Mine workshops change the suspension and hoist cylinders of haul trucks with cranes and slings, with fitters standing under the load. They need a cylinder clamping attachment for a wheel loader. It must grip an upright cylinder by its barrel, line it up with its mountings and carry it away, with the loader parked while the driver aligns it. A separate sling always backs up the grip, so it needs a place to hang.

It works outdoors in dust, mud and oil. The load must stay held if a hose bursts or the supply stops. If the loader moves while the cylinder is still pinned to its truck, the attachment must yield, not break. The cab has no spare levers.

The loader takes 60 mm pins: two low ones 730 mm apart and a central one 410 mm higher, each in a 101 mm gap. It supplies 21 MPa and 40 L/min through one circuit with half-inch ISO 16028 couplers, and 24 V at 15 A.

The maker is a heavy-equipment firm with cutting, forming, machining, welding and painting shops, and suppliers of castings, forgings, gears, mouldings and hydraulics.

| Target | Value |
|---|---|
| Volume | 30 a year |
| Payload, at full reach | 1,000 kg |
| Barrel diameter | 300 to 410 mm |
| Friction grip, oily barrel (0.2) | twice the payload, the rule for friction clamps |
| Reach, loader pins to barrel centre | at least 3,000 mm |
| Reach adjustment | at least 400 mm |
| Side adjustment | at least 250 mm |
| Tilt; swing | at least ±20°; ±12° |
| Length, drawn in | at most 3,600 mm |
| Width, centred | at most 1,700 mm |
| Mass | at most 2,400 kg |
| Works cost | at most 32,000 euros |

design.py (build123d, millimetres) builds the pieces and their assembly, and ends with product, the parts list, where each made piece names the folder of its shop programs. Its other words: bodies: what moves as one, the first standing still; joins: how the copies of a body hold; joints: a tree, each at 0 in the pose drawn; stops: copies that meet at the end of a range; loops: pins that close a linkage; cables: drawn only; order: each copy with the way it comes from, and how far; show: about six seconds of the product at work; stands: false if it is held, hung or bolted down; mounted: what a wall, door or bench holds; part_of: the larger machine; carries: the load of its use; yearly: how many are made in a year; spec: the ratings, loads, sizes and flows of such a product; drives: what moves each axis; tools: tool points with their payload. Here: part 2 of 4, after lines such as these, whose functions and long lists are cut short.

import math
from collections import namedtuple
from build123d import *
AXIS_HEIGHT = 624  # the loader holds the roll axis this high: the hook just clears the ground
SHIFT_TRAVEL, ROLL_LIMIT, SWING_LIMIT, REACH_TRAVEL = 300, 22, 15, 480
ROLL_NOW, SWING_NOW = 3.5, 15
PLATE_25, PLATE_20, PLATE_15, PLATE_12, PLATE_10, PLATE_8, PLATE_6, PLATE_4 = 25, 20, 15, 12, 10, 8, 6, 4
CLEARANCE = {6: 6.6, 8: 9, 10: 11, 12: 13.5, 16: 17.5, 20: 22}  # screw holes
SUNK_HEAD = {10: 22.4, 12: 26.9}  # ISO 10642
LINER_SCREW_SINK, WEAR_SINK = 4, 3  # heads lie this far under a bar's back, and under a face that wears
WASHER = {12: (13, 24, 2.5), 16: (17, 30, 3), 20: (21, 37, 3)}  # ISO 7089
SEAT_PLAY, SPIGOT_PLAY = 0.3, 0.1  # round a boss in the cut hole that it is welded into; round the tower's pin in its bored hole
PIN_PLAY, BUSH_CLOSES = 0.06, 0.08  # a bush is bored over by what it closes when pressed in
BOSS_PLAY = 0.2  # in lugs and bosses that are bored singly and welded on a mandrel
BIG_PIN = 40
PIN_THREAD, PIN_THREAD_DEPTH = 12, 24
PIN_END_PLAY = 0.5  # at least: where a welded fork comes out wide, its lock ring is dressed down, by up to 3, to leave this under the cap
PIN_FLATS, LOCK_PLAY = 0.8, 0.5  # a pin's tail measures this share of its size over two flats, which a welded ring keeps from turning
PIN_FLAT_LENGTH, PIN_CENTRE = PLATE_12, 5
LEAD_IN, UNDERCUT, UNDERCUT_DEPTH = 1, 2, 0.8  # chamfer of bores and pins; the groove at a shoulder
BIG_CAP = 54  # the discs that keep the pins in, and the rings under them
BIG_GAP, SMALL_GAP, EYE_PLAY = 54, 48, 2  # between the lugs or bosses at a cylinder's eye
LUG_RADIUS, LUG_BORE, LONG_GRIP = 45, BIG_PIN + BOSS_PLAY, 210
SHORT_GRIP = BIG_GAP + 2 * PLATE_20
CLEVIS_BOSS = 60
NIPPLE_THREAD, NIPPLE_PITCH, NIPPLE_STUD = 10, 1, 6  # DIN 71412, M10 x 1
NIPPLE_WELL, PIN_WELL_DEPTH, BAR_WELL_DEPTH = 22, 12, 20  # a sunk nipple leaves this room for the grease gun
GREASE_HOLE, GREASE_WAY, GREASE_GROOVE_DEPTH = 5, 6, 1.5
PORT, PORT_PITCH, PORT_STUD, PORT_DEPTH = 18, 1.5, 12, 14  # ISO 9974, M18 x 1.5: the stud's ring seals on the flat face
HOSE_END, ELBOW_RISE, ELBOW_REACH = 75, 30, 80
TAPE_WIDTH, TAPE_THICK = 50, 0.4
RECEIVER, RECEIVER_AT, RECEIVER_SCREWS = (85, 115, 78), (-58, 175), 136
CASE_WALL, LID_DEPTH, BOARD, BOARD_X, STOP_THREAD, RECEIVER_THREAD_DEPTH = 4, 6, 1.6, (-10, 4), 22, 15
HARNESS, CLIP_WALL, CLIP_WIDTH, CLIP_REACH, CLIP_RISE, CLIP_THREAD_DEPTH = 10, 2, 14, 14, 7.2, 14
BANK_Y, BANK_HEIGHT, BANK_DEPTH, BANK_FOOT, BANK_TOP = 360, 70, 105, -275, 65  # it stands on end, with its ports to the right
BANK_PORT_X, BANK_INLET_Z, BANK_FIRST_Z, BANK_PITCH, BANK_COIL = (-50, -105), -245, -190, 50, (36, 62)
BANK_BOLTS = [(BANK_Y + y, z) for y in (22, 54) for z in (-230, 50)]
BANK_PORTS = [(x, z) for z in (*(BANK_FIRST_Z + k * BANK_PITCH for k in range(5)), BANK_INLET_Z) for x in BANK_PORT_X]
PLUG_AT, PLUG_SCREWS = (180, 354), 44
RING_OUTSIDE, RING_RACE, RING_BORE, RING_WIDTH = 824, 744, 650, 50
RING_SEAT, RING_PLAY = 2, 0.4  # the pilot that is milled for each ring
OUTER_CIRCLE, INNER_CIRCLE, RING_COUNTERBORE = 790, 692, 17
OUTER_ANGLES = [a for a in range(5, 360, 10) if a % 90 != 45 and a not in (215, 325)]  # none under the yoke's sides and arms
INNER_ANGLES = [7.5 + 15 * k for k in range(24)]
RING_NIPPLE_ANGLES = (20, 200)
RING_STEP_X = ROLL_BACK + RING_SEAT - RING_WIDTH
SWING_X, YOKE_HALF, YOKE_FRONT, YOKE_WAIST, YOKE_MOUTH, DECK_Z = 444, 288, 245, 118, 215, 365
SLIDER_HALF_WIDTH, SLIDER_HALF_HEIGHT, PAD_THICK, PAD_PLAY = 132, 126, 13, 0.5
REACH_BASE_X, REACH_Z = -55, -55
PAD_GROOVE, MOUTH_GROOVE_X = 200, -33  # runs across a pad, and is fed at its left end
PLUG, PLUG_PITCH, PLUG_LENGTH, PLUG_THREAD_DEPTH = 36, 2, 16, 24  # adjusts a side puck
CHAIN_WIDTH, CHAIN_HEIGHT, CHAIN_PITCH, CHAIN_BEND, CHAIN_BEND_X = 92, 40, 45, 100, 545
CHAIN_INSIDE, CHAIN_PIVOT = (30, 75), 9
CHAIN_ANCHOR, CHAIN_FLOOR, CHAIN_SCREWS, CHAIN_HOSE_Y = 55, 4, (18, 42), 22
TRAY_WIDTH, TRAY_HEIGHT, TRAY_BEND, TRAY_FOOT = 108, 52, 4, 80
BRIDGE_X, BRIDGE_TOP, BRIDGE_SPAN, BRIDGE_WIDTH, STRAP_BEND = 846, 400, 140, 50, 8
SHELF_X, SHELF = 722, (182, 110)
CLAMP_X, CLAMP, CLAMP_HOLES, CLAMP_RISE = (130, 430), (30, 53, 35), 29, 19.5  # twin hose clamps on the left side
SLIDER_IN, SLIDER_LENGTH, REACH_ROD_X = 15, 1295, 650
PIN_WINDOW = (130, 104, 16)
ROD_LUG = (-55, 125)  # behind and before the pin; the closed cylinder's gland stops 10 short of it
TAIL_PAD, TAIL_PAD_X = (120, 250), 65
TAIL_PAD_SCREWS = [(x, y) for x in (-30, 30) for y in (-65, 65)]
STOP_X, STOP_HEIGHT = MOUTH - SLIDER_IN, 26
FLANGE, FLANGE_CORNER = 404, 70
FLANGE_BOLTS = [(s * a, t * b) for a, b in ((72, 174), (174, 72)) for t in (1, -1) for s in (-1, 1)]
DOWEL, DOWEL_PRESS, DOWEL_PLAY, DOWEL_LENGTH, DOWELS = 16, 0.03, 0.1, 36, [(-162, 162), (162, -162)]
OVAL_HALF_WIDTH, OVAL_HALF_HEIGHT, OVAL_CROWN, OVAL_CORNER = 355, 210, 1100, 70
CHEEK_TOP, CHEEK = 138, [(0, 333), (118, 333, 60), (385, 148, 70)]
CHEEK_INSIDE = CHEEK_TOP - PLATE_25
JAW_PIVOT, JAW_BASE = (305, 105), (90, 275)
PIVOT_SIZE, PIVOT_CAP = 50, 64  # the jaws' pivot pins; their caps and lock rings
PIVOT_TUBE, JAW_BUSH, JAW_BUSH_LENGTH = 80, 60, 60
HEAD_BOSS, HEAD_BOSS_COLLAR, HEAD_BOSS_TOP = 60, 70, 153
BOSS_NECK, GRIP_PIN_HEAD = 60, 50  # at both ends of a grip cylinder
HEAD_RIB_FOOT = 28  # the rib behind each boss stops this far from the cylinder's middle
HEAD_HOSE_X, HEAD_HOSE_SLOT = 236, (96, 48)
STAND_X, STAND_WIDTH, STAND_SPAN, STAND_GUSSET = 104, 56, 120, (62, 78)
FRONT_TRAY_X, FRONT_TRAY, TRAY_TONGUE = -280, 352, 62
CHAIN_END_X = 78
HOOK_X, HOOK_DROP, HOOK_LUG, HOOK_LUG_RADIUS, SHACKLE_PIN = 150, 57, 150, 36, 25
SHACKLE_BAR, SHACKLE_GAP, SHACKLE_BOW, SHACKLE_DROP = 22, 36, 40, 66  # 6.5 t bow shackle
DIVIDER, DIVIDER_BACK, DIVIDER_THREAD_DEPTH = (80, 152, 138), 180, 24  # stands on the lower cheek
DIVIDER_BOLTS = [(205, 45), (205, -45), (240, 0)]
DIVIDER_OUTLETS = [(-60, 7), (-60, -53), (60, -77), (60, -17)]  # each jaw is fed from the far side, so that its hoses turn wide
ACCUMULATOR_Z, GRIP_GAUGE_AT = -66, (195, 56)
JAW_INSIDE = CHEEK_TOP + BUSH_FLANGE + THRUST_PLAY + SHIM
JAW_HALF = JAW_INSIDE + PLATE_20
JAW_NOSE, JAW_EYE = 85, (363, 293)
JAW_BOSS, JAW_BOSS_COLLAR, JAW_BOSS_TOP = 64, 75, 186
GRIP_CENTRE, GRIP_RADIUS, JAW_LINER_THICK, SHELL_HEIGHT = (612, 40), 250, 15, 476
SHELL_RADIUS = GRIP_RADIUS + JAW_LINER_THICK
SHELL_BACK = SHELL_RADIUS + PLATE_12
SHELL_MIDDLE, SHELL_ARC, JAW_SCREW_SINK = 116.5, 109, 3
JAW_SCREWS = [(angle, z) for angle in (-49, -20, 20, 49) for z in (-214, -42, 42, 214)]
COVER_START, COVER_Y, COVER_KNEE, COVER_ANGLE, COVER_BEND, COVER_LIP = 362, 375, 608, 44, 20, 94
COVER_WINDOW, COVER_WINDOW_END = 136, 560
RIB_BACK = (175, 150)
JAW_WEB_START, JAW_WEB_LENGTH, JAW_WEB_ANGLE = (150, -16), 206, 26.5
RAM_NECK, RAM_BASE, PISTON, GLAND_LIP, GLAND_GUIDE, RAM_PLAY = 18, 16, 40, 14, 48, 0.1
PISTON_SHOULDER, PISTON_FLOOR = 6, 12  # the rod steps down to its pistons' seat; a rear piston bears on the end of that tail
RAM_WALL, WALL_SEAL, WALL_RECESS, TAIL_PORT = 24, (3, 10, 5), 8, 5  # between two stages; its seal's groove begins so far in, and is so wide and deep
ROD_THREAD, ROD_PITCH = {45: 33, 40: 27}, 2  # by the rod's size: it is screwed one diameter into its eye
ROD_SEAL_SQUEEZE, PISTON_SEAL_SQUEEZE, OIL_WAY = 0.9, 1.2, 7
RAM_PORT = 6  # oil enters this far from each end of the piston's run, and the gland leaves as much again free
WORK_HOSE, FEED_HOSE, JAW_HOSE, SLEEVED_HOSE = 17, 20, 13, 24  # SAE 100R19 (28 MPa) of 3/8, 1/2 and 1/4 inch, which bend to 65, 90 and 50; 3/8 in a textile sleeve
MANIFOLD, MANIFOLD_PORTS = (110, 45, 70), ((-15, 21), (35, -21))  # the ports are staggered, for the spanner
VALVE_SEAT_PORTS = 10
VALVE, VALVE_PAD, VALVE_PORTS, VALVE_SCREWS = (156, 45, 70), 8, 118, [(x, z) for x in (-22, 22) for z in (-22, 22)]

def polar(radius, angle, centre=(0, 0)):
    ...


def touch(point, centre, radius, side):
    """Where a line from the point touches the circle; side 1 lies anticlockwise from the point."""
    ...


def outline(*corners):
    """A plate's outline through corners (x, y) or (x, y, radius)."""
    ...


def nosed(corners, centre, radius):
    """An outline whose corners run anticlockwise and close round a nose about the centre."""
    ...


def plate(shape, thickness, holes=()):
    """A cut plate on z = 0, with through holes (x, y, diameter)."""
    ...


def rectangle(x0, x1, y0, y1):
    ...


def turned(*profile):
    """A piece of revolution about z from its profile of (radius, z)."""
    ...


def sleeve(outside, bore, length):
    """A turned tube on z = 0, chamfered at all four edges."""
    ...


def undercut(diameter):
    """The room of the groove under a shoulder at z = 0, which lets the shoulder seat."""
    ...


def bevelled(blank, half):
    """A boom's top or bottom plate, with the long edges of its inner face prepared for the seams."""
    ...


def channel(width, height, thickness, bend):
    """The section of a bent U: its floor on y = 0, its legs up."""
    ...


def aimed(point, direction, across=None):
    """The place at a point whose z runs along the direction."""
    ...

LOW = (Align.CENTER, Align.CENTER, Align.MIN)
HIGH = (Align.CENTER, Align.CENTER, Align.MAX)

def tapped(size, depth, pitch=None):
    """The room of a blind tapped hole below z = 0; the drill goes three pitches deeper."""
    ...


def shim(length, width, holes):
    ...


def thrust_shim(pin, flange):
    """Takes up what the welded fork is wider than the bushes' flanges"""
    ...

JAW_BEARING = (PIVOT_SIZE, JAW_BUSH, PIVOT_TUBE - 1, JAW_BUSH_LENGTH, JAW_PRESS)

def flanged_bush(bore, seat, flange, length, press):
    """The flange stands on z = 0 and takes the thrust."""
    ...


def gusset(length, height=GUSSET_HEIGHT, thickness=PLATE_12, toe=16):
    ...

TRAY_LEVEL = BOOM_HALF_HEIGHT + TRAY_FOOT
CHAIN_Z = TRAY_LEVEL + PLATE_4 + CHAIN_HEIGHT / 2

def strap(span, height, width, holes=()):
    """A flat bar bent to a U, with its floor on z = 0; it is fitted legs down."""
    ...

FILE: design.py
def make_bridge_shelf():
    length, width = SHELF
    return plate(outline((0, -width / 2, 10), (length, -width / 2, 4), (length, width / 2, 4), (0, width / 2, 10)), PLATE_6, [(x, 0, 6) for x in CHAIN_SCREWS])


# ================================================================ inner boom
TAIL_HOLES = [(TAIL_PAD_X + x, y, 10) for x, y in TAIL_PAD_SCREWS]
SLIDER_INSIDE = SLIDER_HALF_HEIGHT - PLATE_12


def slider_chord_blank():
    return plate(rectangle(0, SLIDER_LENGTH, -SLIDER_HALF_WIDTH, SLIDER_HALF_WIDTH), PLATE_12, TAIL_HOLES)


def make_slider_chord():
    """Its seams are ground flush, since the side pads run over them."""
    return bevelled(slider_chord_blank(), SLIDER_HALF_WIDTH)


def make_slider_side():
    with BuildPart() as part:
        add(plate(rectangle(0, SLIDER_LENGTH, -SLIDER_INSIDE, SLIDER_INSIDE), PLATE_12, TAIL_HOLES))
        with BuildSketch():
            with Locations((REACH_ROD_X, REACH_Z + 5)):
                RectangleRounded(*PIN_WINDOW)
        extrude(amount=PLATE_12, mode=Mode.SUBTRACT)
    return part.part


def make_rod_lug():
    """Welded between the inner boom's top and bottom before its sides go on; the origin is the telescope cylinder's rod pin."""
    return plate(rectangle(*ROD_LUG, -SLIDER_INSIDE - REACH_Z, SLIDER_INSIDE - REACH_Z), PLATE_20, [(0, 0, CLEVIS_BOSS + SEAT_PLAY)])


def make_boom_flange():
    with BuildPart() as part:
        with BuildSketch():
            RectangleRounded(FLANGE, FLANGE, FLANGE_CORNER)
        extrude(amount=PLATE_20)
        with Locations(*FLANGE_BOLTS):
            Hole(CLEARANCE[20] / 2)
        with Locations(*DOWELS):
            Hole((DOWEL - DOWEL_PRESS) / 2)
    return part.part


def make_stop_bar():
    return plate(rectangle(0, SLIDER_LENGTH - STOP_X, 0, STOP_HEIGHT), PLATE_20)


def make_tail_pad():
    with BuildPart() as part:
        Box(*TAIL_PAD, PAD_THICK, align=LOW)
        with BuildSketch(Plane.XY.offset(PAD_THICK)):
            SlotCenterToCenter(PAD_GROOVE, GREASE_WAY, rotation=90)
        extrude(amount=-GREASE_GROOVE_DEPTH, mode=Mode.SUBTRACT)
        with Locations(*[(x, y, PAD_THICK) for x, y in TAIL_PAD_SCREWS]):
            CounterSinkHole(CLEARANCE[10] / 2, SUNK_HEAD[10] / 2 + WEAR_SINK, counter_sink_angle=90)
    return part.part


def make_tail_shim():
    return shim(*TAIL_PAD, [(x, y, CLEARANCE[10]) for x, y in TAIL_PAD_SCREWS])


# ================================================================ head
def make_head_plate():
    with BuildPart() as part:
        with BuildSketch() as oval:
            Rectangle(2 * OVAL_HALF_WIDTH, 3 * OVAL_HALF_HEIGHT)
            for up in (1, -1):
                with Locations((0, up * (OVAL_HALF_HEIGHT - OVAL_CROWN))):
                    Circle(OVAL_CROWN, mode=Mode.INTERSECT)
            fillet([v for v in oval.vertices() if abs(v.X) > OVAL_HALF_WIDTH - 1], OVAL_CORNER)
        extrude(amount=PLATE_20)
        with Locations(*FLANGE_BOLTS):
            Hole(CLEARANCE[20] / 2)
        with Locations(*DOWELS):
            Hole((DOWEL + DOWEL_PLAY) / 2)
    return part.part


def cheek():
    shape = outline(*CHEEK, *[(x, -y, *r) for x, y, *r in CHEEK[::-1]])
    seats = [(x, side * y, d + SEAT_PLAY) for (x, y), d in ((JAW_PIVOT, PIVOT_TUBE), (JAW_BASE, HEAD_BOSS)) for side in (1, -1)]
    return plate(shape, PLATE_25, seats)


def make_lower_cheek():
    with BuildPart() as part:
        add(cheek())
        with Locations(*DIVIDER_BOLTS):
            Hole(CLEARANCE[10] / 2)
    return part.part


def make_upper_cheek():
    with BuildPart() as part:
        add(cheek())
        with BuildSketch():
            with Locations((HEAD_HOSE_X, 0)):
                SlotOverall(*HEAD_HOSE_SLOT, rotation=90)
        extrude(amount=PLATE_25, mode=Mode.SUBTRACT)
    return part.part


PIVOT_NIPPLE = aimed((0, PIVOT_TUBE / 2, CHEEK_TOP + 62), (0, 1, 0))


def make_pivot_tube():
    """Grease fills the room between its two bushes."""
    with BuildPart() as part:
        add(sleeve(PIVOT_TUBE, JAW_BUSH, 2 * CHEEK_TOP))
        with Locations(PIVOT_NIPPLE):
            Hole(NIPPLE_THREAD / 2, 16)
    return part.part


def make_jaw_bush():
    return flanged_bush(*JAW_BEARING)


def make_jaw_shim():
    return thrust_shim(PIVOT_SIZE, PIVOT_TUBE - 1)


Boss = namedtuple("Boss", "size collar seat length")


def collared(size, collar, seat, top):
    return Boss(size, collar, seat - SMALL_GAP / 2, top - SMALL_GAP / 2)


def collared_outside(boss):
    """From the eye's end outward: the shank, the collar that stands on the plate, and its flare."""
    r, rim, neck = boss.size / 2, boss.collar / 2, BOSS_NECK / 2
    return [(r - LEAD_IN, 0), (r, LEAD_IN), (r, boss.seat), (rim, boss.seat), (rim, boss.seat + 2), (neck, boss.seat + 2 + rim - neck),
            (neck, boss.length - LEAD_IN), (neck - LEAD_IN, boss.length)]


def collared_boss(boss):
    """Reaches in through its plate to a cylinder's eye."""
    bore = LUG_BORE / 2
    with BuildPart() as part:
        add(turned(*collared_outside(boss), (bore + LEAD_IN, boss.length), (bore, boss.length - LEAD_IN), (bore, LEAD_IN), (bore + LEAD_IN, 0)))
        with Locations((0, 0, boss.seat)):
            add(undercut(boss.size), mode=Mode.SUBTRACT)
    return part.part


HEAD_PIN_BOSS = collared(HEAD_BOSS, HEAD_BOSS_COLLAR, CHEEK_TOP, HEAD_BOSS_TOP)
JAW_PIN_BOSS = collared(JAW_BOSS, JAW_BOSS_COLLAR, JAW_HALF, JAW_BOSS_TOP)


def make_head_boss():
    return collared_boss(HEAD_PIN_BOSS)


def make_head_rib():
    """Backs a boss against the head plate, and takes the grip cylinder's thrust off its root"""
    return plate(rectangle(0, JAW_BASE[0] - HEAD_BOSS / 2, HEAD_RIB_FOOT, CHEEK_INSIDE), PLATE_25)


def make_hook_lug():
    return plate(nosed([(HOOK_DROP, -HOOK_LUG / 2), (HOOK_DROP, HOOK_LUG / 2)], (0, 0), HOOK_LUG_RADIUS), PLATE_25, [(0, 0, SHACKLE_PIN + 2)])


STAND_HOLES, TONGUE_HOLES = ([CHAIN_END_X + x - start for x in CHAIN_SCREWS] for start in (STAND_X, FRONT_TRAY_X))
TONGUE_HALF = TRAY_WIDTH / 2 - 2 * PLATE_4 - TRAY_BEND


def make_tray_stand():
    return strap(STAND_SPAN, TRAY_LEVEL - CHEEK_TOP, STAND_WIDTH, STAND_HOLES)


def make_stand_gusset():
    return gusset(*STAND_GUSSET, PLATE_6, 6)


def make_front_tray():
    """Its floor runs on as a tongue over the stand."""
    with BuildPart() as part:
        with BuildSketch(Plane.YZ):
            add(channel(TRAY_WIDTH, TRAY_HEIGHT, PLATE_4, TRAY_BEND))
        extrude(amount=FRONT_TRAY)
        extrude(rectangle(FRONT_TRAY, FRONT_TRAY + TRAY_TONGUE, -TONGUE_HALF, TONGUE_HALF), amount=PLATE_4)
        with Locations(*[(x, 0) for x in TONGUE_HOLES]):
            Hole(CLEARANCE[6] / 2)
    return part.part


# ================================================================ jaw
COVER_HEEL = polar(COVER_LIP + 30, -COVER_ANGLE, (COVER_KNEE, COVER_Y))  # on the lip's line, inside the shell


def make_jaw_plate():
    inner = polar(8, JAW_WEB_ANGLE - 90, polar(JAW_WEB_LENGTH + 30, JAW_WEB_ANGLE, JAW_WEB_START))
    with BuildPart() as part:
        with BuildSketch():
            add(nosed([inner, COVER_HEEL, (COVER_KNEE, COVER_Y, COVER_BEND), (COVER_START - 22, COVER_Y, 60)], (0, 0), JAW_NOSE))
            with Locations(GRIP_CENTRE):
                Circle(SHELL_BACK, mode=Mode.SUBTRACT)
        extrude(amount=PLATE_20)
        Hole((PIVOT_SIZE + BOSS_PLAY) / 2)
        chamfer(part.edges(Select.LAST).filter_by(GeomType.CIRCLE), LEAD_IN)
        with Locations(JAW_EYE):
            Hole((JAW_BOSS + SEAT_PLAY) / 2)
    return part.part


def make_jaw_rib():
    face = [polar(PLATE_12, JAW_WEB_ANGLE + 90, polar(along, JAW_WEB_ANGLE, JAW_WEB_START)) for along in (30, JAW_WEB_LENGTH + 30)]
    with BuildPart() as part:
        with BuildSketch():
            add(outline(*face, COVER_HEEL, (COVER_KNEE, COVER_Y, COVER_BEND), (COVER_START - 12, COVER_Y, 20), (*RIB_BACK, 40)))
            with Locations(GRIP_CENTRE):
                Circle(SHELL_BACK, mode=Mode.SUBTRACT)
        extrude(amount=PLATE_12)
        with Locations(JAW_EYE):
            Hole((JAW_BOSS + SEAT_PLAY) / 2)
    return part.part


def make_jaw_web():
    return plate(rectangle(0, JAW_WEB_LENGTH, -JAW_INSIDE, JAW_INSIDE), PLATE_12)


def cover_window():
    with BuildSketch() as shape:
        SlotOverall(2 * (COVER_WINDOW_END - COVER_START), COVER_WINDOW)
    return shape.sketch


def make_jaw_cover():
    """Lies with its inner face on z = 0, its lip bent down; the rod eye is reached through the window."""
    knee = COVER_KNEE - COVER_START
    tip = polar(COVER_LIP, -COVER_ANGLE, (knee, 0))
    outer_knee = knee + PLATE_10 * math.tan(math.radians(COVER_ANGLE / 2))
    with BuildPart() as part:
        with BuildSketch(Plane.XZ):
            add(outline((0, 0), (knee, 0, COVER_BEND), tip, polar(PLATE_10, 90 - COVER_ANGLE, tip), (outer_knee, PLATE_10, COVER_BEND + PLATE_10), (0, PLATE_10)))
        extrude(amount=JAW_HALF, both=True)
        extrude(cover_window(), amount=PLATE_10, mode=Mode.SUBTRACT)
    return part.part


def shell_place(radius, angle, z):
    """On the jaw's arc, which is centred on +x; z of the place points at the arc's centre."""
    return aimed((*polar(radius, angle), z), (*polar(-1, angle), 0), (0, 0, 1))


def curved_plate(radius, thickness):
    with BuildPart() as part:
        with BuildSketch(Plane.XZ.rotated((0, 0, -SHELL_ARC / 2))):
            add(rectangle(radius, radius + thickness, -SHELL_HEIGHT / 2, SHELL_HEIGHT / 2))
        revolve(axis=Axis.Z, revolution_arc=SHELL_ARC)
    return part.part


def make_jaw_shell():
    with BuildPart() as part:
        add(curved_plate(SHELL_RADIUS, PLATE_12))
        with Locations(*[shell_place(SHELL_RADIUS - 1, a, z) for a, z in JAW_SCREWS]):
            Hole(CLEARANCE[12] / 2, PLATE_12 + 2)
    return part.part


def make_jaw_liner():
    """The screw heads lie 3 below the gripping face."""
    with BuildPart() as part:
        add(curved_plate(GRIP_RADIUS, JAW_LINER_THICK))
        with Locations(*[shell_place(GRIP_RADIUS - 1, a, z) for a, z in JAW_SCREWS]):
            CounterSinkHole(CLEARANCE[12] / 2, SUNK_HEAD[12] / 2 + JAW_SCREW_SINK + 1, JAW_LINER_THICK + 2, counter_sink_angle=90)
    return part.part


def make_jaw_boss():
    return collared_boss(JAW_PIN_BOSS)


# ================================================================ pins
Pin = namedtuple("Pin", "size grip head height")
SHORT_PIN = Pin(BIG_PIN, SHORT_GRIP, 62, 12)
LONG_PIN = Pin(BIG_PIN, LONG_GRIP, 56, 8)
PIVOT_PIN = Pin(PIVOT_SIZE, 2 * JAW_HALF, 66, 18)
BASE_PIN = Pin(BIG_PIN, 2 * HEAD_BOSS_TOP, GRIP_PIN_HEAD, 14)
ROD_PIN = Pin(BIG_PIN, 2 * JAW_BOSS_TOP, GRIP_PIN_HEAD, 18)


def pin_length(pin):
    return pin.grip + PLATE_8 + PIN_END_PLAY


def grease_depth(pin):
    """From a drilled pin's head to just past its middle."""
    return pin.height + pin.grip / 2 + LEAD_IN

def headed_pin(pin, drilled=False):
    """The head stands on z = 0; the tail has two flats for its lock ring, and is tapped for the cap's bolt."""
    length = pin_length(pin)
    with BuildPart() as part:
        Cylinder(pin.head / 2, pin.height, align=LOW)
        Cylinder((pin.size - PIN_PLAY) / 2, length, align=HIGH)
        rims = part.edges().filter_by(GeomType.CIRCLE).sort_by(Axis.Z)
        chamfer([rims[0], rims[-1]], LEAD_IN)
        add(undercut(pin.size - PIN_PLAY), mode=Mode.SUBTRACT)
        with BuildSketch(Plane.YZ):
            with Locations(*[(side * (PIN_FLATS + 1) * pin.size / 2, -length) for side in (1, -1)]):
                RectangleRounded(pin.size, 2 * PIN_FLAT_LENGTH, LEAD_IN)
        extrude(amount=pin.size, both=True, mode=Mode.SUBTRACT)
        with Locations(aimed((0, 0, -length), (0, 0, -1))):
            add(tapped(PIN_THREAD, PIN_THREAD_DEPTH), mode=Mode.SUBTRACT)
        if drilled:  # grease goes from a nipple in the head to the eye's unloaded sides
            core = (NIPPLE_THREAD - NIPPLE_PITCH) / 2
            with Locations((0, 0, pin.height)):
                CounterBoreHole(NIPPLE_THREAD / 2, NIPPLE_WELL / 2, PIN_WELL_DEPTH, PIN_WELL_DEPTH + NIPPLE_THREAD)
                Hole(core, grease_depth(pin))
            with Locations(aimed((0, 0, -pin.grip / 2), (0, 1, 0))):
                Cylinder(GREASE_HOLE / 2, 2 * pin.size, mode=Mode.SUBTRACT)
        else:  # the centre that it is ground on
            add(turned((0, pin.height), (PIN_CENTRE / 2, pin.height), (0, pin.height - PIN_CENTRE / 2 / math.tan(math.radians(30)))), mode=Mode.SUBTRACT)
    return part.part


def make_short_pin():
    return headed_pin(SHORT_PIN)


def make_long_pin():
    return headed_pin(LONG_PIN)


def make_reach_pin():
    return headed_pin(SHORT_PIN, drilled=True)


def make_slider_pin():
    return headed_pin(LONG_PIN, drilled=True)


def make_pivot_pin():
    return headed_pin(PIVOT_PIN)


def make_base_pin():
    return headed_pin(BASE_PIN)


def make_rod_pin():
    return headed_pin(ROD_PIN)


def lock_ring(pin, diameter):
    """Welded to the fork on the same mandrel as its lugs"""
    with BuildSketch() as hole:
        Circle((pin + LOCK_PLAY) / 2)
        Rectangle(2 * pin, PIN_FLATS * pin + LOCK_PLAY, mode=Mode.INTERSECT)
    with BuildPart() as part:
        Cylinder(diameter / 2, PLATE_8, align=LOW)
        extrude(hole.sketch, amount=PLATE_8, mode=Mode.SUBTRACT)
    return part.part


def make_big_lock():
    return lock_ring(BIG_PIN, BIG_CAP)


def make_pivot_lock():
    return lock_ring(PIVOT_SIZE, PIVOT_CAP)


def pin_cap(diameter):
    with BuildPart() as part:
        Cylinder(diameter / 2, PLATE_6, align=LOW)
        Hole(CLEARANCE[PIN_THREAD] / 2)
    return part.part


def make_big_cap():
    return pin_cap(BIG_CAP)


def make_pivot_cap():
    return pin_cap(PIVOT_CAP)


# ================================================================ bought: cylinders
# A barrel, its gland and rod seal lie along x from the base pin; a rod, its eye, piston and seal along -x from the rod pin.
def lathed(*profile):
    """A piece of revolution about x from its profile of (x, radius)."""
    with BuildPart() as part:
        revolve(outline(*profile), axis=Axis.X)
    return part.part


def stage(ram):
    """How far a tandem cylinder's rear piston stands behind its front one."""
    return PISTON + ram.stroke + 2 * RAM_PORT + RAM_WALL if ram.tandem else 0


def seat_radius(ram):
    """Of the rod in its piston, and of the tail that runs on to a rear piston."""
    return ram.rod / 2 - PISTON_SHOULDER


def chamber(ram):
    """Where the barrel's room begins, and where the piston's face stops against the gland."""
    start = ram.eye / 2 + RAM_NECK + RAM_BASE
    return start, start + stage(ram) + PISTON + ram.stroke


def wall_back(ram):
    return chamber(ram)[0] + stage(ram) - RAM_WALL


def stage_wall(ram):
    """Its recess keeps the tail's port open with the rod in. Two tubes are screwed to it, and are drawn as one with it"""
    back, front, tail, bore = wall_back(ram), wall_back(ram) + RAM_WALL, seat_radius(ram) + RAM_PLAY, ram.bore / 2
    land, width, depth = WALL_SEAL
    return lathed((back, tail), (back, bore), (front, bore), (front, tail + depth), (front - WALL_RECESS, tail + depth), (front - WALL_RECESS, tail),
                  (back + land + width, tail), (back + land + width, tail + depth), (back + land, tail + depth), (back + land, tail))


def manifold_face(ram):
    return ram.tube / 2 + (VALVE_PAD if ram.bolted else MANIFOLD[1])


def ram_ports(ram):
    """To the cap end, and to the rod end."""
    return [aimed((ram.valve + x, -manifold_face(ram), z), (0, -1, 0), (-1, 0, 0)) for x, z in MANIFOLD_PORTS]


def valve_screws(ram):
    return [aimed((ram.valve + x, -manifold_face(ram), z), (0, -1, 0)) for x, z in VALVE_SCREWS]


def eye_nipple(ram, eye):
    return aimed((0, ram.nipple * eye / 2, 0), (0, ram.nipple, 0))


def oil_way(*points):
    """The room of drillings that run from point to point."""
    with BuildPart() as part:
        for a, b in zip(points, points[1:]):
            run = Vector(b) - Vector(a)
            with Locations(aimed(Vector(a) - run.normalized() * 2, run)):
                Cylinder(OIL_WAY / 2 - 0.1 * points.index(a), run.length + 4, align=LOW)
    return part.part


def make_barrel(ram):
    """Honed tube with its welded base, eye, feed pipes, and a seat for the valve block or a manifold with two counterbalance cartridges."""
    start, stop = chamber(ram)
    back, end, r = start - RAM_BASE, ram.length - GLAND_LIP, ram.tube / 2
    with BuildPart() as part:
        add(lathed((back, 0), (back, r - 6), (back + 6, r), (start - 1, r), (start, r - 0.6), (start + 1, r), (end - 1, r), (end, r - 1), (end, 0)))
        Cylinder(ram.eye / 2, ram.width)
        with Locations((back / 2, 0)):
            Box(back, ram.eye - 12, ram.width - 2)
        length, height = (84, 66) if ram.bolted else (MANIFOLD[0], MANIFOLD[2])
        with Locations((ram.valve, -manifold_face(ram) / 2)):
            Box(length, manifold_face(ram), height)
        for up in () if ram.bolted else (1, -1):
            with BuildSketch(Plane((ram.valve - length / 2, -r - 26, up * height / 4), z_dir=(-1, 0, 0))) as head:
                RegularPolygon(11, 6, major_radius=False)
            extrude(head.sketch, amount=12)
            with Locations((ram.valve - length / 2 - 18, -r - 26, up * height / 4)):
                Cylinder(5, 12, rotation=(0, 90, 0))
        for far, side in ((start + RAM_PORT, -1), (stop + RAM_PORT, 1)):  # to the cap end and to the rod end
            with Locations(((far + ram.valve) / 2, -r - 1)):
                Cylinder(6, abs(far - ram.valve), rotation=(0, 90, 0))
            with Locations((far, -r)):
                Cylinder(11, 15, rotation=(90, 0, 0))
            near = ram.valve + side * VALVE_SEAT_PORTS
            mouth = (near, -manifold_face(ram), 0) if ram.bolted else (ram_ports(ram)[side > 0] * Pos(0, 0, -PORT_DEPTH)).position
            add(oil_way(mouth, (near, -r - 1, 0), (far, -r - 1, 0), (far, 2 - ram.bore / 2, 0)), mode=Mode.SUBTRACT)
        add(lathed((start, 0), (start, ram.bore / 2), (end, ram.bore / 2), (end, 0)), mode=Mode.SUBTRACT)
        if ram.tandem:  # the pipe to the rod end feeds the rear stage's on its way
            add(stage_wall(ram))
            with Locations(aimed((wall_back(ram) - RAM_PORT, -r - 1, 0), (0, 1, 0))):
                Cylinder(TAIL_PORT / 2, r, align=LOW, mode=Mode.SUBTRACT)
        Hole(ram.pin / 2)
        if ram.nipple:
            with Locations(eye_nipple(ram, ram.eye)):
                Hole(NIPPLE_THREAD / 2, ram.eye / 2)
        with Locations(*(valve_screws(ram) if ram.bolted else ram_ports(ram))):
            Hole(*((8 / 2, 11) if ram.bolted else (PORT / 2, PORT_DEPTH)))
    return part.part


def make_gland(ram):
    """Guides the rod; its sleeve is the piston's outer stop."""
    stop, face, lip = chamber(ram)[1], ram.length, ram.length - GLAND_LIP
    rod, bore, guide = ram.rod / 2 + RAM_PLAY, ram.bore / 2, max(lip - GLAND_GUIDE, stop + 2 * RAM_PORT)
    return lathed((stop, rod), (stop, rod + 8), (guide, rod + 8), (guide, bore), (lip, bore), (lip, ram.tube / 2 - 1), (lip + 1, ram.tube / 2), (face - 3, ram.tube / 2),
                  (face, ram.tube / 2 - 3), (face, rod), (lip - 4, rod), (lip - 4, rod + 5), (lip - 14, rod + 5), (lip - 14, rod))


def make_rod_seal(ram):
    lip, rod = ram.length - GLAND_LIP, ram.rod / 2
    return lathed((lip - 13, rod - ROD_SEAL_SQUEEZE), (lip - 13, rod + 1.5), (lip - 9, rod + 2.5), (lip - 13, rod + 3.5), (lip - 13, rod + 5 + RAM_PLAY),
                  (lip - 4, rod + 5 + RAM_PLAY), (lip - 4, rod), (lip - 10, rod - ROD_SEAL_SQUEEZE))


def make_wall_seal(ram):
    """Seals the tail both ways"""
    land, width, depth = WALL_SEAL
    back, front, tail = wall_back(ram) + land + 0.5, wall_back(ram) + land + width - 0.5, seat_radius(ram)
    floor, crest = tail + depth + RAM_PLAY, tail - ROD_SEAL_SQUEEZE
    return lathed((back, floor), (back, tail + 1), (back + 3, crest), (front - 3, crest), (front, tail + 1), (front, floor))


def piston_back(ram):
    return chamber(ram)[0] + stage(ram) - ram.closed


def rod_neck(ram):
    return ram.rod_eye / 2 + 22


def eye_mouth(ram):
    return aimed((-rod_neck(ram), 0, 0), (-1, 0, 0))


def make_piston_rod(ram):
    back, front, r, seat, stud = piston_back(ram), -rod_neck(ram), ram.rod / 2, seat_radius(ram), ROD_THREAD[ram.rod]
    tip = back - stage(ram) + PISTON_FLOOR if ram.tandem else back + 1
    with BuildPart() as part:
        add(lathed((tip, 0), (tip, seat), (back + PISTON, seat), (back + PISTON, r), (front, r), (front, stud / 2), (front + stud, stud / 2), (front + stud, 0)))
        if ram.tandem:  # the drilled tail takes the cap end's oil on to the front piston
            add(lathed((tip, 0), (tip, OIL_WAY / 2), (back, OIL_WAY / 2), (back, 0)), mode=Mode.SUBTRACT)
            with Locations((back - WALL_RECESS / 2, 0)):
                Cylinder(TAIL_PORT / 2, ram.rod, mode=Mode.SUBTRACT)
    return part.part


def make_piston(ram):
    back, r, hub = piston_back(ram), ram.bore / 2 - RAM_PLAY, seat_radius(ram)
    return lathed((back, hub), (back, r - 1), (back + 1, r), (back + 13, r), (back + 13, r - 7), (back + 27, r - 7), (back + 27, r),
                  (back + PISTON - 1, r), (back + PISTON, r - 1), (back + PISTON, hub))


def make_rear_piston(ram):
    """The same with a drilled floor."""
    back, hub = piston_back(ram), seat_radius(ram)
    with BuildPart() as part:
        add(make_piston(ram))
        add(lathed((back, OIL_WAY / 2), (back, hub), (back + PISTON_FLOOR, hub), (back + PISTON_FLOOR, OIL_WAY / 2)))
    return part.part


def make_piston_seal(ram):
    back, r = piston_back(ram), ram.bore / 2
    floor, crest = r - 7 - RAM_PLAY, r + PISTON_SEAL_SQUEEZE
    return lathed((back + 14.5, floor), (back + 14.5, r - 2), (back + 18, crest), (back + 22, crest), (back + 25.5, r - 2), (back + 25.5, floor))


def make_rod_eye(ram):
    with BuildPart() as part:
        Cylinder(ram.rod_eye / 2, ram.width)
        with Locations((-rod_neck(ram) / 2, 0)):
            Cylinder(ram.rod / 2 + 1.5, rod_neck(ram), rotation=(0, 90, 0))
        with Locations(eye_mouth(ram)):
            Hole(ROD_THREAD[ram.rod] / 2, ROD_THREAD[ram.rod] + ROD_PITCH)
        Hole(ram.rod_pin / 2)
        if ram.nipple:
            with Locations(eye_nipple(ram, ram.rod_eye)):
                Hole(NIPPLE_THREAD / 2, ram.rod_eye / 2)
    return part.part


# ================================================================ bought: valves, fittings, electrics
VALVE_PORT_PLACES = [Pos(side * VALVE_PORTS / 2, -VALVE[1] / 2, VALVE[2] / 2) for side in (-1, 1)]


def make_holding_valve():
    """Dual counterbalance block; it sits on y = 0, with a cartridge in each end."""
    length, depth, height = VALVE
    with BuildPart() as part:
        Box(length, depth, height, align=(Align.CENTER, Align.MAX, Align.CENTER))
        for side in (1, -1):
            with BuildSketch(Plane((side * length / 2, -depth / 2, 0), z_dir=(side, 0, 0))):
                RegularPolygon(13.5, 6, major_radius=False)
            extrude(amount=20)
            with Locations((side * (length / 2 + 28), -depth / 2)):
                Cylinder(6, 16, rotation=(0, 90, 0))
            out, seat = side * VALVE_PORTS / 2, side * VALVE_SEAT_PORTS
            add(oil_way((out, -depth / 2, height / 2), (out, -depth / 2, 0), (seat, -depth / 2, 0), (seat, 0, 0)), mode=Mode.SUBTRACT)
        with Locations(*VALVE_PORT_PLACES):
            Hole(PORT / 2, PORT_DEPTH)
        with Locations(*[aimed((x, -depth, z), (0, -1, 0)) for x, z in VALVE_SCREWS]):
            CounterBoreHole(CLEARANCE[8] / 2, 7, 9)
    return part.part


def make_valve_cap():
    return turned((6, 0), (12, 0), (11, 36), (0, 36), (0, 16), (6, 16))


def make_hose_end():
    """The stud is below z = 0."""
    with BuildPart() as part:
        add(turned((4, -PORT_STUD), (PORT / 2, -PORT_STUD), (PORT / 2, 0), (7, 0), (7, 36), (12, 36), (14, 39), (14, 44), (13, 46), (13, HOSE_END - 6),
                   (14, HOSE_END - 4), (14, HOSE_END), (11, HOSE_END), (11, 44), (4, 44)))
        for z, height in ((0, 9), (15, 16)):
            with BuildSketch(Plane.XY.offset(z)):
                RegularPolygon(12, 6, major_radius=False)
                Circle(4, mode=Mode.SUBTRACT)
            extrude(amount=height)
    return part.part


def make_hose_elbow():
    """The same, turned through a right angle toward +x."""
    with BuildPart() as part:
        Cylinder(PORT / 2, PORT_STUD, align=HIGH)
        with BuildSketch():
            RegularPolygon(12, 6, major_radius=False)
        extrude(amount=9)
        Cylinder(8, ELBOW_RISE, align=LOW)
        with Locations((0, 0, ELBOW_RISE)):
            Sphere(11)
            add(lathed((0, 0), (0, 7), (42, 7), (42, 12), (45, 14), (49, 14), (51, 13), (ELBOW_REACH - 6, 13), (ELBOW_REACH - 4, 14), (ELBOW_REACH, 14), (ELBOW_REACH, 11),
                       (50, 11), (50, 0)))
        with BuildSketch(Plane((20, 0, ELBOW_RISE), z_dir=(1, 0, 0))):
            RegularPolygon(12, 6, major_radius=False)
        extrude(amount=16)
        add(oil_way((0, 0, -PORT_STUD), (0, 0, ELBOW_RISE), (ELBOW_REACH, 0, ELBOW_RISE)), mode=Mode.SUBTRACT)
    return part.part


def make_coupler():
    """Male half, ISO 16028 size 12.5, for the pressure line."""
    with BuildPart() as part:
        add(turned((5, -PORT_STUD), (PORT / 2, -PORT_STUD), (PORT / 2, 0), (15, 0), (15, 42), (12.25, 45), (12.25, 52), (10.5, 54), (12.25, 56),
                   (12.25, 68), (0, 68), (0, 40), (5, 40)))
        with BuildSketch():
            RegularPolygon(16, 6, major_radius=False)
            Circle(5, mode=Mode.SUBTRACT)
        extrude(amount=16)
    return part.part


def make_return_coupler():
    """Female half, ISO 16028 size 12.5, so that the loader's two hoses go on one way only"""
    with BuildPart() as part:
        add(turned((5, -PORT_STUD), (PORT / 2, -PORT_STUD), (PORT / 2, 0), (15, 0), (15, 40), (19, 40), (19, 74), (12.3, 74), (12.3, 72), (0, 72), (0, 36), (5, 36)))
        with BuildSketch():
            RegularPolygon(16, 6, major_radius=False)
            Circle(5, mode=Mode.SUBTRACT)
        extrude(amount=16)
    return part.part


BANK_BACK, BANK_X = -PLATE_25 - BANK_DEPTH, -PLATE_25 - BANK_DEPTH / 2
BANK_PORT_PLACES = [aimed((x, BANK_Y, z), (0, -1, 0)) for x, z in BANK_PORTS]
GAUGE_PORT = Pos(BANK_X, BANK_Y + BANK_HEIGHT / 2, BANK_TOP)
BANK_SOCKET = (BANK_X, BANK_Y + BANK_HEIGHT + BANK_COIL[1] + 4, BANK_TOP)


def make_valve_bank():
    """From below: inlet with filter, relief, unloader and return check, five proportional sections and an end plate, in the carriage's axes. Coils and bowl come off to the left."""
    with BuildPart() as part:
        with Locations((BANK_X, BANK_Y + BANK_HEIGHT / 2, BANK_FOOT)):
            Box(BANK_DEPTH, BANK_HEIGHT, BANK_TOP - BANK_FOOT, align=LOW)
        with Locations(*[(BANK_X, BANK_Y, BANK_FIRST_Z + (k - 0.5) * BANK_PITCH) for k in range(6)]):
            Box(BANK_DEPTH, 4, 1.5, mode=Mode.SUBTRACT)
        with Locations(*[place * Pos(0, 0, -BANK_HEIGHT) for place in BANK_PORT_PLACES]):
            Cylinder(BANK_COIL[0] / 2, BANK_COIL[1], align=HIGH)  # coils; at the inlet, the unloader's coil and the filter bowl
        with Locations(BANK_SOCKET):
            Box(30, 16, BANK_TOP - BANK_FIRST_Z + BANK_PITCH / 2, align=HIGH)  # wiring duct with one keyed socket
        with Locations(*BANK_PORT_PLACES, GAUGE_PORT):
            Hole(PORT / 2, PORT_DEPTH)
        with Locations(*[aimed((BANK_BACK, y, z), (-1, 0, 0)) for y, z in BANK_BOLTS]):
            Hole(CLEARANCE[10] / 2)
    return part.part


def make_gauge():
    with BuildPart() as part:
        Cylinder(PORT / 2, PORT_STUD, align=HIGH)
        with BuildSketch():
            RegularPolygon(11, 6, major_radius=False)
        extrude(amount=22)
        with Locations((0, 0, 50)):
            Cylinder(33, 30, rotation=(0, 90, 0))
        with Locations(aimed((-15, 0, 50), (-1, 0, 0))):
            Hole(29, 3)  # the dial's window
    return part.part


# Two inlets on top; on the back, cap end and rod end of the left cylinder, then of the right one.
DIVIDER_PORTS = [*[Pos(HEAD_HOSE_X, side * CHAIN_HOSE_Y, DIVIDER[2] - CHEEK_INSIDE) for side in (-1, 1)],
                 *[aimed((DIVIDER_BACK, y, z), (-1, 0, 0)) for y, z in DIVIDER_OUTLETS]]
ACCUMULATOR_PORT = aimed((DIVIDER_BACK + DIVIDER[0], 0, ACCUMULATOR_Z), (1, 0, 0))
GRIP_GAUGE_PORT = Pos(*GRIP_GAUGE_AT, DIVIDER[2] - CHEEK_INSIDE) * Rot(0, 0, -90)  # is read from the left, between the cheeks
DIVIDER_FEET = [aimed((x, y, -CHEEK_INSIDE), (0, 0, -1)) for x, y in DIVIDER_BOLTS]


def make_flow_divider():
    """In the head's axes."""
    with BuildPart() as part:
        with Locations((DIVIDER_BACK + DIVIDER[0] / 2, 0, -CHEEK_INSIDE)):
            Box(*DIVIDER, align=LOW)
        with Locations(*DIVIDER_PORTS, ACCUMULATOR_PORT, GRIP_GAUGE_PORT):
            Hole(PORT / 2, PORT_DEPTH)
        with Locations(*DIVIDER_FEET):
            Hole(10 / 2, DIVIDER_THREAD_DEPTH)
    return part.part


def make_accumulator():
    return turned((0, -PORT_STUD), (PORT / 2, -PORT_STUD), (PORT / 2, 0), (15, 0), (15, 14), (41, 22, 25), (41, 112, 25), (12, 118), (12, 128), (0, 128))


def make_nipple():
    """With its red dust cap."""
    with BuildPart() as part:
        add(turned((0, -NIPPLE_STUD), (NIPPLE_THREAD / 2, -NIPPLE_STUD), (NIPPLE_THREAD / 2, 0), (5.5, 4), (5.5, 15), (3.5, 19), (0, 19)))
        with BuildSketch():
            RegularPolygon(7, 6, major_radius=False)
        extrude(amount=5)
    return part.part


STOP_BUTTON = aimed((-RECEIVER[0] / 2, 22, 44), (-1, 0, 0))
SUPPLY_SOCKET = aimed((-RECEIVER[0] / 2, -32, 40), (-1, 0, 0))
HARNESS_PLUG = aimed((22, RECEIVER[1] / 2 + 12, 40), (1, 0, 0))


def make_receiver_case():
    """Open to the front; the harness's keyed angle plug sits in its left side."""
    depth, width, height = RECEIVER
    with BuildPart() as part:
        with BuildSketch(Plane.YZ.offset(-depth / 2)):
            with Locations((0, height / 2)):
                RectangleRounded(width, height, 4)
        extrude(amount=depth - LID_DEPTH)
        Box(depth - 25, RECEIVER_SCREWS + 18, CASE_WALL, align=LOW)
        with Locations((CASE_WALL, 0, height / 2)):
            Box(depth, width - 2 * CASE_WALL, height - 2 * CASE_WALL, mode=Mode.SUBTRACT)
        with Locations(SUPPLY_SOCKET):
            Cylinder(10, 18, align=LOW)
        with Locations(STOP_BUTTON):
            Hole(STOP_THREAD / 2, CASE_WALL)
        with Locations(HARNESS_PLUG.position):
            Cylinder(11, 24, rotation=(90, 0, 0))
        with Locations(HARNESS_PLUG):
            Cylinder(8, 24, align=LOW)
        with Locations((0, RECEIVER_SCREWS / 2), (0, -RECEIVER_SCREWS / 2)):
            Hole(CLEARANCE[6] / 2)
    return part.part


def make_receiver_lid():
    depth, width, height = RECEIVER
    with BuildPart() as part:
        with BuildSketch(Plane.YZ.offset(depth / 2)):
            with Locations((0, height / 2)):
                RectangleRounded(width, height, 4)
        extrude(amount=-LID_DEPTH)
        with Locations((depth / 2, 0, height / 2)):
            Box(6, width - 36, height - 30, mode=Mode.SUBTRACT)
    return part.part


def fitted_board(*parts):
    """A board that fills the case's section, with its parts (x, y, length, width, height)"""
    with BuildPart() as part:
        Box(RECEIVER[1] - 2 * CASE_WALL, RECEIVER[2] - 2 * CASE_WALL - 6, BOARD, align=LOW)
        for x, y, *size in parts:
            with Locations((x, y, BOARD)):
                Box(*size, align=LOW)
    return part.part


def make_radio_board():
    """Radio module, controller, 5 V converter and the header to the driver board."""
    return fitted_board((-28, 10, 32, 24, 4), (10, 10, 12, 12, 2), (36, 12, 12, 12, 7), (0, -24, 50, 5, BOARD_X[1] - BOARD_X[0] - BOARD))


def make_driver_board():
    """Eleven switches with their diodes, the stop relay, the fuse and the harness's socket."""
    switches = [(9 * k, y, 7, length, 2.5) for k in range(-5, 6) for y, length in ((24, 10), (13, 4))]
    return fitted_board(*switches, (32, -8, 29, 13, 16), (32, -24, 20, 6, 14), (-25, -8, 44, 14, 22))


def make_cable_clip():
    """Stands on z = 0; the harness runs through it along y, and its screw is on the -x side."""
    with BuildPart() as part:
        with BuildSketch(Plane.XZ):
            add(rectangle(-CLIP_REACH - CLIP_WIDTH / 2, 0, 0, CLIP_WALL))
            with Locations((0, CLIP_RISE)):
                Circle(HARNESS / 2 + CLIP_WALL)
                Circle(HARNESS / 2, mode=Mode.SUBTRACT)
        extrude(amount=CLIP_WIDTH / 2, both=True)
        with Locations((-CLIP_REACH, 0)):
            Hole(CLEARANCE[6] / 2)
    return part.part


def make_stop_button():
    return turned((0, -22), (11, -22), (11, 0), (14, 0), (14, 10), (9, 10), (9, 18), (20, 18), (20, 28, 6), (0, 30))


def make_supply_plug():
    with BuildPart() as part:
        with BuildSketch():
            SlotOverall(PLUG_SCREWS + 18, 34)
        extrude(amount=4)
        Cylinder(14, 42, align=LOW)
        with Locations((0, 0, 42)):
            Hole(11, 16)
        with Locations((0, 20, 16)):
            Cylinder(7, 22, rotation=(90, 0, 0))
        with Locations((PLUG_SCREWS / 2, 0), (-PLUG_SCREWS / 2, 0)):
            Hole(CLEARANCE[6] / 2)
    return part.part


def make_hose_clamp():
    """DIN 3015-3 twin clamp, size 2: weld plate, two plastic halves, cover and bolt are drawn as one piece"""
    with BuildPart() as part:
        Box(*CLAMP, align=LOW)
        with Locations(*[aimed((0, side * CLAMP_HOLES / 2, CLAMP_RISE), (1, 0, 0)) for side in (1, -1)]):
            Cylinder(WORK_HOSE / 2, 2 * CLAMP[0], mode=Mode.SUBTRACT)
        with BuildSketch(Plane.XY.offset(CLAMP[2])):
            RegularPolygon(6.5, 6, major_radius=False)
        extrude(amount=5)
    return part.part


def make_puck_plug():
    with BuildPart() as part:
        Cylinder(PLUG / 2, PLUG_LENGTH, align=LOW)
        with BuildSketch(Plane.XY.offset(PLUG_LENGTH)):
            RegularPolygon(9.5, 6, major_radius=False)
        extrude(amount=-10, mode=Mode.SUBTRACT)
    return part.part


def make_tape(length):
    with BuildPart() as part:
        Box(length, TAPE_WIDTH, TAPE_THICK, align=LOW)
    return part.part


# ================================================================ bought: slewing ring, drag chain, hook
BALL, BALL_COUNT, RACE_GAP, RACE_PLAY, RING_SEAL, SEAL_FOOT = 20, 96, 2, 0.1, (8, 4), 3
RACE_X = (RING_STEP_X + RING_WIDTH - RING_SEAT) / 2
RING_NIPPLES = [aimed((*polar(RING_OUTSIDE / 2, a), RACE_X - RING_STEP_X), (*polar(1, a), 0)) for a in RING_NIPPLE_ANGLES]


def seal_heel(reach):
    return RING_RACE / 2 - reach * (RING_SEAL[0] + RACE_GAP)


def seal_groove(reach):
    heel = seal_heel(reach)
    return turned((heel, 0), (heel, -SEAL_FOOT), (heel + reach * SEAL_FOOT, -SEAL_FOOT), (heel + reach * SEAL_FOOT, 0))


def make_inner_ring():
    with BuildPart() as part:
        add(sleeve(RING_RACE - 2 * RACE_GAP, RING_BORE, RING_WIDTH))
        with Locations((0, 0, RACE_X + RING_SEAT)):
            Torus(RING_RACE / 2, BALL / 2 + RACE_PLAY, mode=Mode.SUBTRACT)
        with Locations((0, 0, RING_WIDTH)):
            add(seal_groove(1), mode=Mode.SUBTRACT)
        with Locations(*[(*polar(INNER_CIRCLE / 2, a), RING_WIDTH) for a in INNER_ANGLES]):
            CounterBoreHole(CLEARANCE[16] / 2, 13, RING_COUNTERBORE)
    return part.part


def make_outer_ring():
    with BuildPart() as part:
        add(sleeve(RING_OUTSIDE, RING_RACE + 2 * RACE_GAP, RING_WIDTH))
        with Locations((0, 0, RACE_X - RING_STEP_X)):
            Torus(RING_RACE / 2, BALL / 2 + RACE_PLAY, mode=Mode.SUBTRACT)
        with Locations((0, 0, SEAL_FOOT)):
            add(seal_groove(-1), mode=Mode.SUBTRACT)
        with Locations(*[polar(OUTER_CIRCLE / 2, a) for a in OUTER_ANGLES]):
            Hole(16 / 2)
        with Locations(*RING_NIPPLES):
            CounterBoreHole(GREASE_WAY / 2, NIPPLE_THREAD / 2, 9, (RING_OUTSIDE - RING_RACE) / 2)
    return part.part


def make_ball_row():
    """The balls in their cage."""
    with BuildPart() as part:
        add(turned((RING_RACE / 2 - 1, -4), (RING_RACE / 2 + 1, -4), (RING_RACE / 2 + 1, 4), (RING_RACE / 2 - 1, 4)))
        with PolarLocations(RING_RACE / 2, BALL_COUNT, 180 / BALL_COUNT):
            Sphere(BALL / 2)
    return part.part


def ring_seal(reach):
    """Its foot is pressed into one ring's groove, and its lip reaches over the gap to the other; reach: 1 outward, -1 inward."""
    heel, thick = seal_heel(reach), RING_SEAL[1]
    toe, edge, lip = heel + reach * SEAL_FOOT, RING_RACE / 2 - reach * RACE_GAP, RING_RACE / 2 + reach * (RACE_GAP + 0.5)
    return turned((heel, -SEAL_FOOT), (toe, -SEAL_FOOT), (toe, 0), (edge, 0), (lip, thick), (lip, thick + 1), (heel, thick))


def make_front_seal():
    return ring_seal(1)


def make_rear_seal():
    return ring_seal(-1)


SLIDER_X = SLIDER_IN + REACH_TRAVEL
HEAD_X = SLIDER_X + SLIDER_LENGTH + 2 * PLATE_20
CHAIN_FIXED = (SHELF_X, BRIDGE_TOP + PLATE_6 + CHAIN_HEIGHT / 2)
CHAIN_MOVING = (HEAD_X + CHAIN_END_X, CHAIN_Z)
CHAIN_CENTRE = (CHAIN_BEND_X, CHAIN_Z + CHAIN_BEND)
CHAIN_CREST = touch(CHAIN_FIXED, CHAIN_CENTRE, CHAIN_BEND, 1)


def chain_links():
    """In the outer boom's axes: from the bridge, back round the bend and forward to the head. Gives the links' places and their pitch."""
    with BuildLine() as run:
        Line(CHAIN_FIXED, CHAIN_CREST)
        ThreePointArc(CHAIN_CREST, polar(CHAIN_BEND, 180, CHAIN_CENTRE), (CHAIN_BEND_X, CHAIN_Z))
        Line((CHAIN_BEND_X, CHAIN_Z), CHAIN_MOVING)
    path = run.wire()
    count = round(path.length / CHAIN_PITCH)
    pins = [path @ (k / count) for k in range(count + 1)]
    return [Location((a + b) / 2, math.degrees(math.atan2((b - a).Y, (b - a).X))) for a, b in zip(pins, pins[1:])], path.length / count


def chain_part(anchor, moving):
    links, pitch = chain_links()
    links = [link for link in links if (link.position.X > CHAIN_BEND_X + REACH_TRAVEL) == moving]
    half, r, bar = CHAIN_WIDTH / 2, CHAIN_HEIGHT / 2, (CHAIN_HEIGHT - 1 - CHAIN_INSIDE[0]) / 2
    with BuildSketch() as cheek:
        SlotCenterToCenter(pitch, CHAIN_HEIGHT - 1)
        with Locations((-pitch / 2, 0)):
            Circle(r + 0.5, mode=Mode.SUBTRACT)
        with Locations((pitch / 2, 0)):
            Circle(CHAIN_PIVOT / 2, mode=Mode.SUBTRACT)
    with BuildPart() as part:
        for side in (1, -1):
            with BuildSketch(Plane.XZ.offset(side * (half - 4.5))):
                with Locations(*links):
                    with Locations((3, 0)):
                        Rectangle(pitch + 6, CHAIN_HEIGHT - 4)
            extrude(amount=3.5, both=True)
            with BuildSketch(Plane.XZ.offset(side * (half - 1))):
                with Locations(*links):
                    add(cheek.sketch)
            extrude(amount=1, both=True)
        with BuildSketch(Plane.XZ):
            with Locations(*links):
                with Locations(*[(0, up * (CHAIN_INSIDE[0] + bar) / 2) for up in (1, -1)]):
                    Rectangle(26, bar)
        extrude(amount=half - 5, both=True)
        x, z = anchor
        with BuildSketch(Plane((x - 4, 0, z - r), x_dir=(0, 1, 0), z_dir=(1, 0, 0))):
            add(channel(CHAIN_WIDTH - 5, CHAIN_HEIGHT - 3, CHAIN_FLOOR, 1))
        extrude(amount=CHAIN_ANCHOR + 4)
        with Locations(*[(x + along, 0, z - r + CHAIN_FLOOR) for along in CHAIN_SCREWS]):
            Hole(CLEARANCE[6] / 2, CHAIN_FLOOR)
    return part.part


def make_chain_loop():
    return chain_part(CHAIN_FIXED, False)


def make_chain_run():
    with BuildPart() as part:
        add(chain_part(CHAIN_MOVING, True))
        add(make_chain_loop(), mode=Mode.SUBTRACT)
    return part.part


SHACKLE_END, SHACKLE_THREAD = SHACKLE_GAP / 2 + SHACKLE_BAR, 24
SHACKLE_MOUTH, SHACKLE_NUT = aimed((SHACKLE_END, 0, 0), (1, 0, 0)), aimed((-SHACKLE_GAP / 2, 0, 0), (1, 0, 0))


def make_shackle():
    """Hangs from its pin, which lies along x at the origin."""
    leg = (SHACKLE_GAP + SHACKLE_BAR) / 2
    neck, waist = (leg, -17), touch((leg, -17), (0, -SHACKLE_DROP), SHACKLE_BOW, -1)
    with BuildPart() as part:
        with BuildLine(Plane.XZ) as bow:
            Line(neck, waist)
            ThreePointArc(waist, (0, -SHACKLE_DROP - SHACKLE_BOW), (-waist[0], waist[1]))
            Line((-waist[0], waist[1]), (-neck[0], neck[1]))
        with BuildSketch(Plane(bow.wire() @ 0, z_dir=bow.wire() % 0)):
            Circle(SHACKLE_BAR / 2 - 0.5)
        sweep(path=bow.wire())
        with Locations((leg, 0), (-leg, 0)):
            Cylinder(26, SHACKLE_BAR, rotation=(0, 90, 0))
        with Locations(SHACKLE_MOUTH):
            CounterBoreHole(SHACKLE_THREAD / 2, (SHACKLE_PIN + 0.5) / 2, SHACKLE_BAR + SHACKLE_GAP)
    return part.part


def make_shackle_pin():
    end, neck = SHACKLE_END, 3 - SHACKLE_GAP / 2
    return lathed((-end - 4, 0), (-end - 4, SHACKLE_THREAD / 2), (neck, SHACKLE_THREAD / 2), (neck, SHACKLE_PIN / 2), (end, SHACKLE_PIN / 2), (end, 17), (end + 8, 17),
                  (end + 10, 11), (end + 24, 11), (end + 24, 0))


BAIL_BAR, BAIL_RADIUS, BAIL_LENGTH = 24, 38, 168
BAIL_TOP = -SHACKLE_DROP - SHACKLE_BOW + SHACKLE_BAR / 2 + BAIL_BAR / 2  # the middle of the bar that lies in the shackle
HOOK_BOWL = (-4, -368)
# Sections of the forged hook: angle, radius, depth and width.
HOOK_SECTIONS = [(70, 62, 34, 30), (35, 70, 50, 36), (0, 72, 56, 40), (-45, 69, 54, 40), (-90, 67, 50, 38), (-135, 66, 42, 32), (-175, 68, 28, 24), (-200, 76, 14, 14)]

def make_hook_swivel():
    middle, foot = BAIL_TOP - BAIL_RADIUS, BAIL_TOP - BAIL_LENGTH
    with BuildPart() as part:
        with BuildLine(Plane.YZ) as bail:
            Line((BAIL_RADIUS, foot), (BAIL_RADIUS, middle))
            ThreePointArc((BAIL_RADIUS, middle), (0, BAIL_TOP), (-BAIL_RADIUS, middle))
            Line((-BAIL_RADIUS, middle), (-BAIL_RADIUS, foot))
        with BuildSketch(Plane(bail.wire() @ 0, z_dir=bail.wire() % 0)):
            Circle(BAIL_BAR / 2)
        sweep(path=bail.wire())
        with BuildSketch(Plane.XY.offset(foot - 18)):
            SlotOverall(2 * BAIL_RADIUS + BAIL_BAR + 4, 44, rotation=90)
        extrude(amount=30)
        with Locations((0, 0, foot + 12)):
            Cylinder(19, 30, align=LOW)
    return part.part


def make_hook():
    with BuildPart() as part:
        for drop, x in ((0, 0), (18, 4)):
            with BuildSketch(Plane((x, 0, BAIL_TOP - BAIL_LENGTH - 18 - drop), x_dir=(1, 0, 0), z_dir=(0, 0, -1))):
                Ellipse(17, 15)
        for angle, radius, depth, width in HOOK_SECTIONS[1:]:
            x, z = polar(radius, angle, HOOK_BOWL)
            out, ahead = polar(1, angle), polar(1, angle - 90)
            with BuildSketch(Plane((x, 0, z), x_dir=(out[0], 0, out[1]), z_dir=(ahead[0], 0, ahead[1]))):
                Ellipse(depth / 2 + 0.5, width / 2)
        loft()
    return part.part


def make_hook_latch():
    """Its spring holds it against the inside of the tip."""
    angle, radius = HOOK_SECTIONS[-1][:2]
    tip, root = polar(radius, angle, HOOK_BOWL), (-17.4, BAIL_TOP - BAIL_LENGTH - 19)
    with BuildPart() as part:
        with BuildSketch(Plane.XZ):
            add(outline(root, (root[0] - 8, root[1]), polar(0.1, angle - 90, tip), polar(0.1, angle - 90, polar(radius - 7, angle, HOOK_BOWL))))
        extrude(amount=6, both=True)
    return part.part


# ================================================================ bought: fasteners
# M12 and over are class 10.9, the rest 8.8. Each that has no lock nut goes in with medium thread locker.
def hexagon(size):
    return {12: (18, 7.5), 16: (24, 10), 20: (30, 12.5)}[size]


def make_hex_bolt(size, length):
    flats, height = hexagon(size)
    with BuildPart() as part:
        with BuildSketch():
            RegularPolygon(flats / 2, 6, major_radius=False)
        extrude(amount=height)
        add(turned((0, 0), (flats, 0), (flats / 2, height), (0, height)), mode=Mode.INTERSECT)
        Cylinder(size / 2, length, align=HIGH)
    return part.part


def make_socket_screw(size, length):
    with BuildPart() as part:
        Cylinder({6: 10, 8: 13, 10: 16, 12: 18, 16: 24}[size] / 2, size, align=LOW)
        Cylinder(size / 2, length, align=HIGH)
        with BuildSketch(Plane.XY.offset(size)):
            RegularPolygon({6: 5, 8: 6, 10: 8, 12: 10, 16: 14}[size] / 2, 6, major_radius=False)
        extrude(amount=-0.55 * size, mode=Mode.SUBTRACT)
    return part.part


def make_sunk_screw(size, length):
    head = SUNK_HEAD[size] / 2
    with BuildPart() as part:
        add(turned((0, 0), (head, 0), (size / 2, size / 2 - head), (size / 2, -length), (0, -length)))
        with BuildSketch():
            RegularPolygon({10: 6, 12: 8}[size] / 2, 6, major_radius=False)
        extrude(amount=-0.4 * size, mode=Mode.SUBTRACT)
    return part.part


def make_nut(size, height, collar=0):
    flats = hexagon(size)[0]
    with BuildPart() as part:
        with BuildSketch():
            RegularPolygon(flats / 2, 6, major_radius=False)
        extrude(amount=height)
        if collar:
            add(turned((0, height), (0.47 * flats, height), (0.4 * flats, height + collar), (0, height + collar)))
        Hole(size / 2)
    return part.part


def make_washer(size):
    bore, outside, thick = WASHER[size]
    return turned((bore / 2, 0), (outside / 2, 0), (outside / 2, thick), (bore / 2, thick))


def make_dowel():
    with BuildPart() as part:
        Cylinder(DOWEL / 2, DOWEL_LENGTH, align=LOW)
    return part.part


# ================================================================ where the links stand
FORWARD, BACK, LEFT, RIGHT, UP, DOWN = (1, 0, 0), (-1, 0, 0), (0, 1, 0), (0, -1, 0), (0, 0, 1), (0, 0, -1)
OVER = Rot(180, 0, 0)  # half a turn about the forward axis: top to bottom, left to right
BOTH = (Location(), OVER)
FRAME = CARRIAGE = Location((0, 0, AXIS_HEIGHT), (0, 0, -90))
YOKE = CARRIAGE * Rot(ROLL_NOW, 0, 0)
BOOM = YOKE * Pos(SWING_X, 0, 0) * Rot(0, 0, SWING_NOW)
SLIDER = BOOM * Pos(SLIDER_X, 0, 0)
HEAD = BOOM * Pos(HEAD_X, 0, 0)
JAWS = [HEAD * turn * Pos(*JAW_PIVOT) for turn in BOTH]  # left, right
SHELLS = [jaw * Pos(*GRIP_CENTRE) * Rot(0, 0, SHELL_MIDDLE) for jaw in JAWS]
HOOK = HEAD * Pos(HOOK_X, 0, -CHEEK_TOP - HOOK_DROP) * Rot(-ROLL_NOW, 0, 0)


def spot(link, *point):
    return (link * Pos(*point)).position
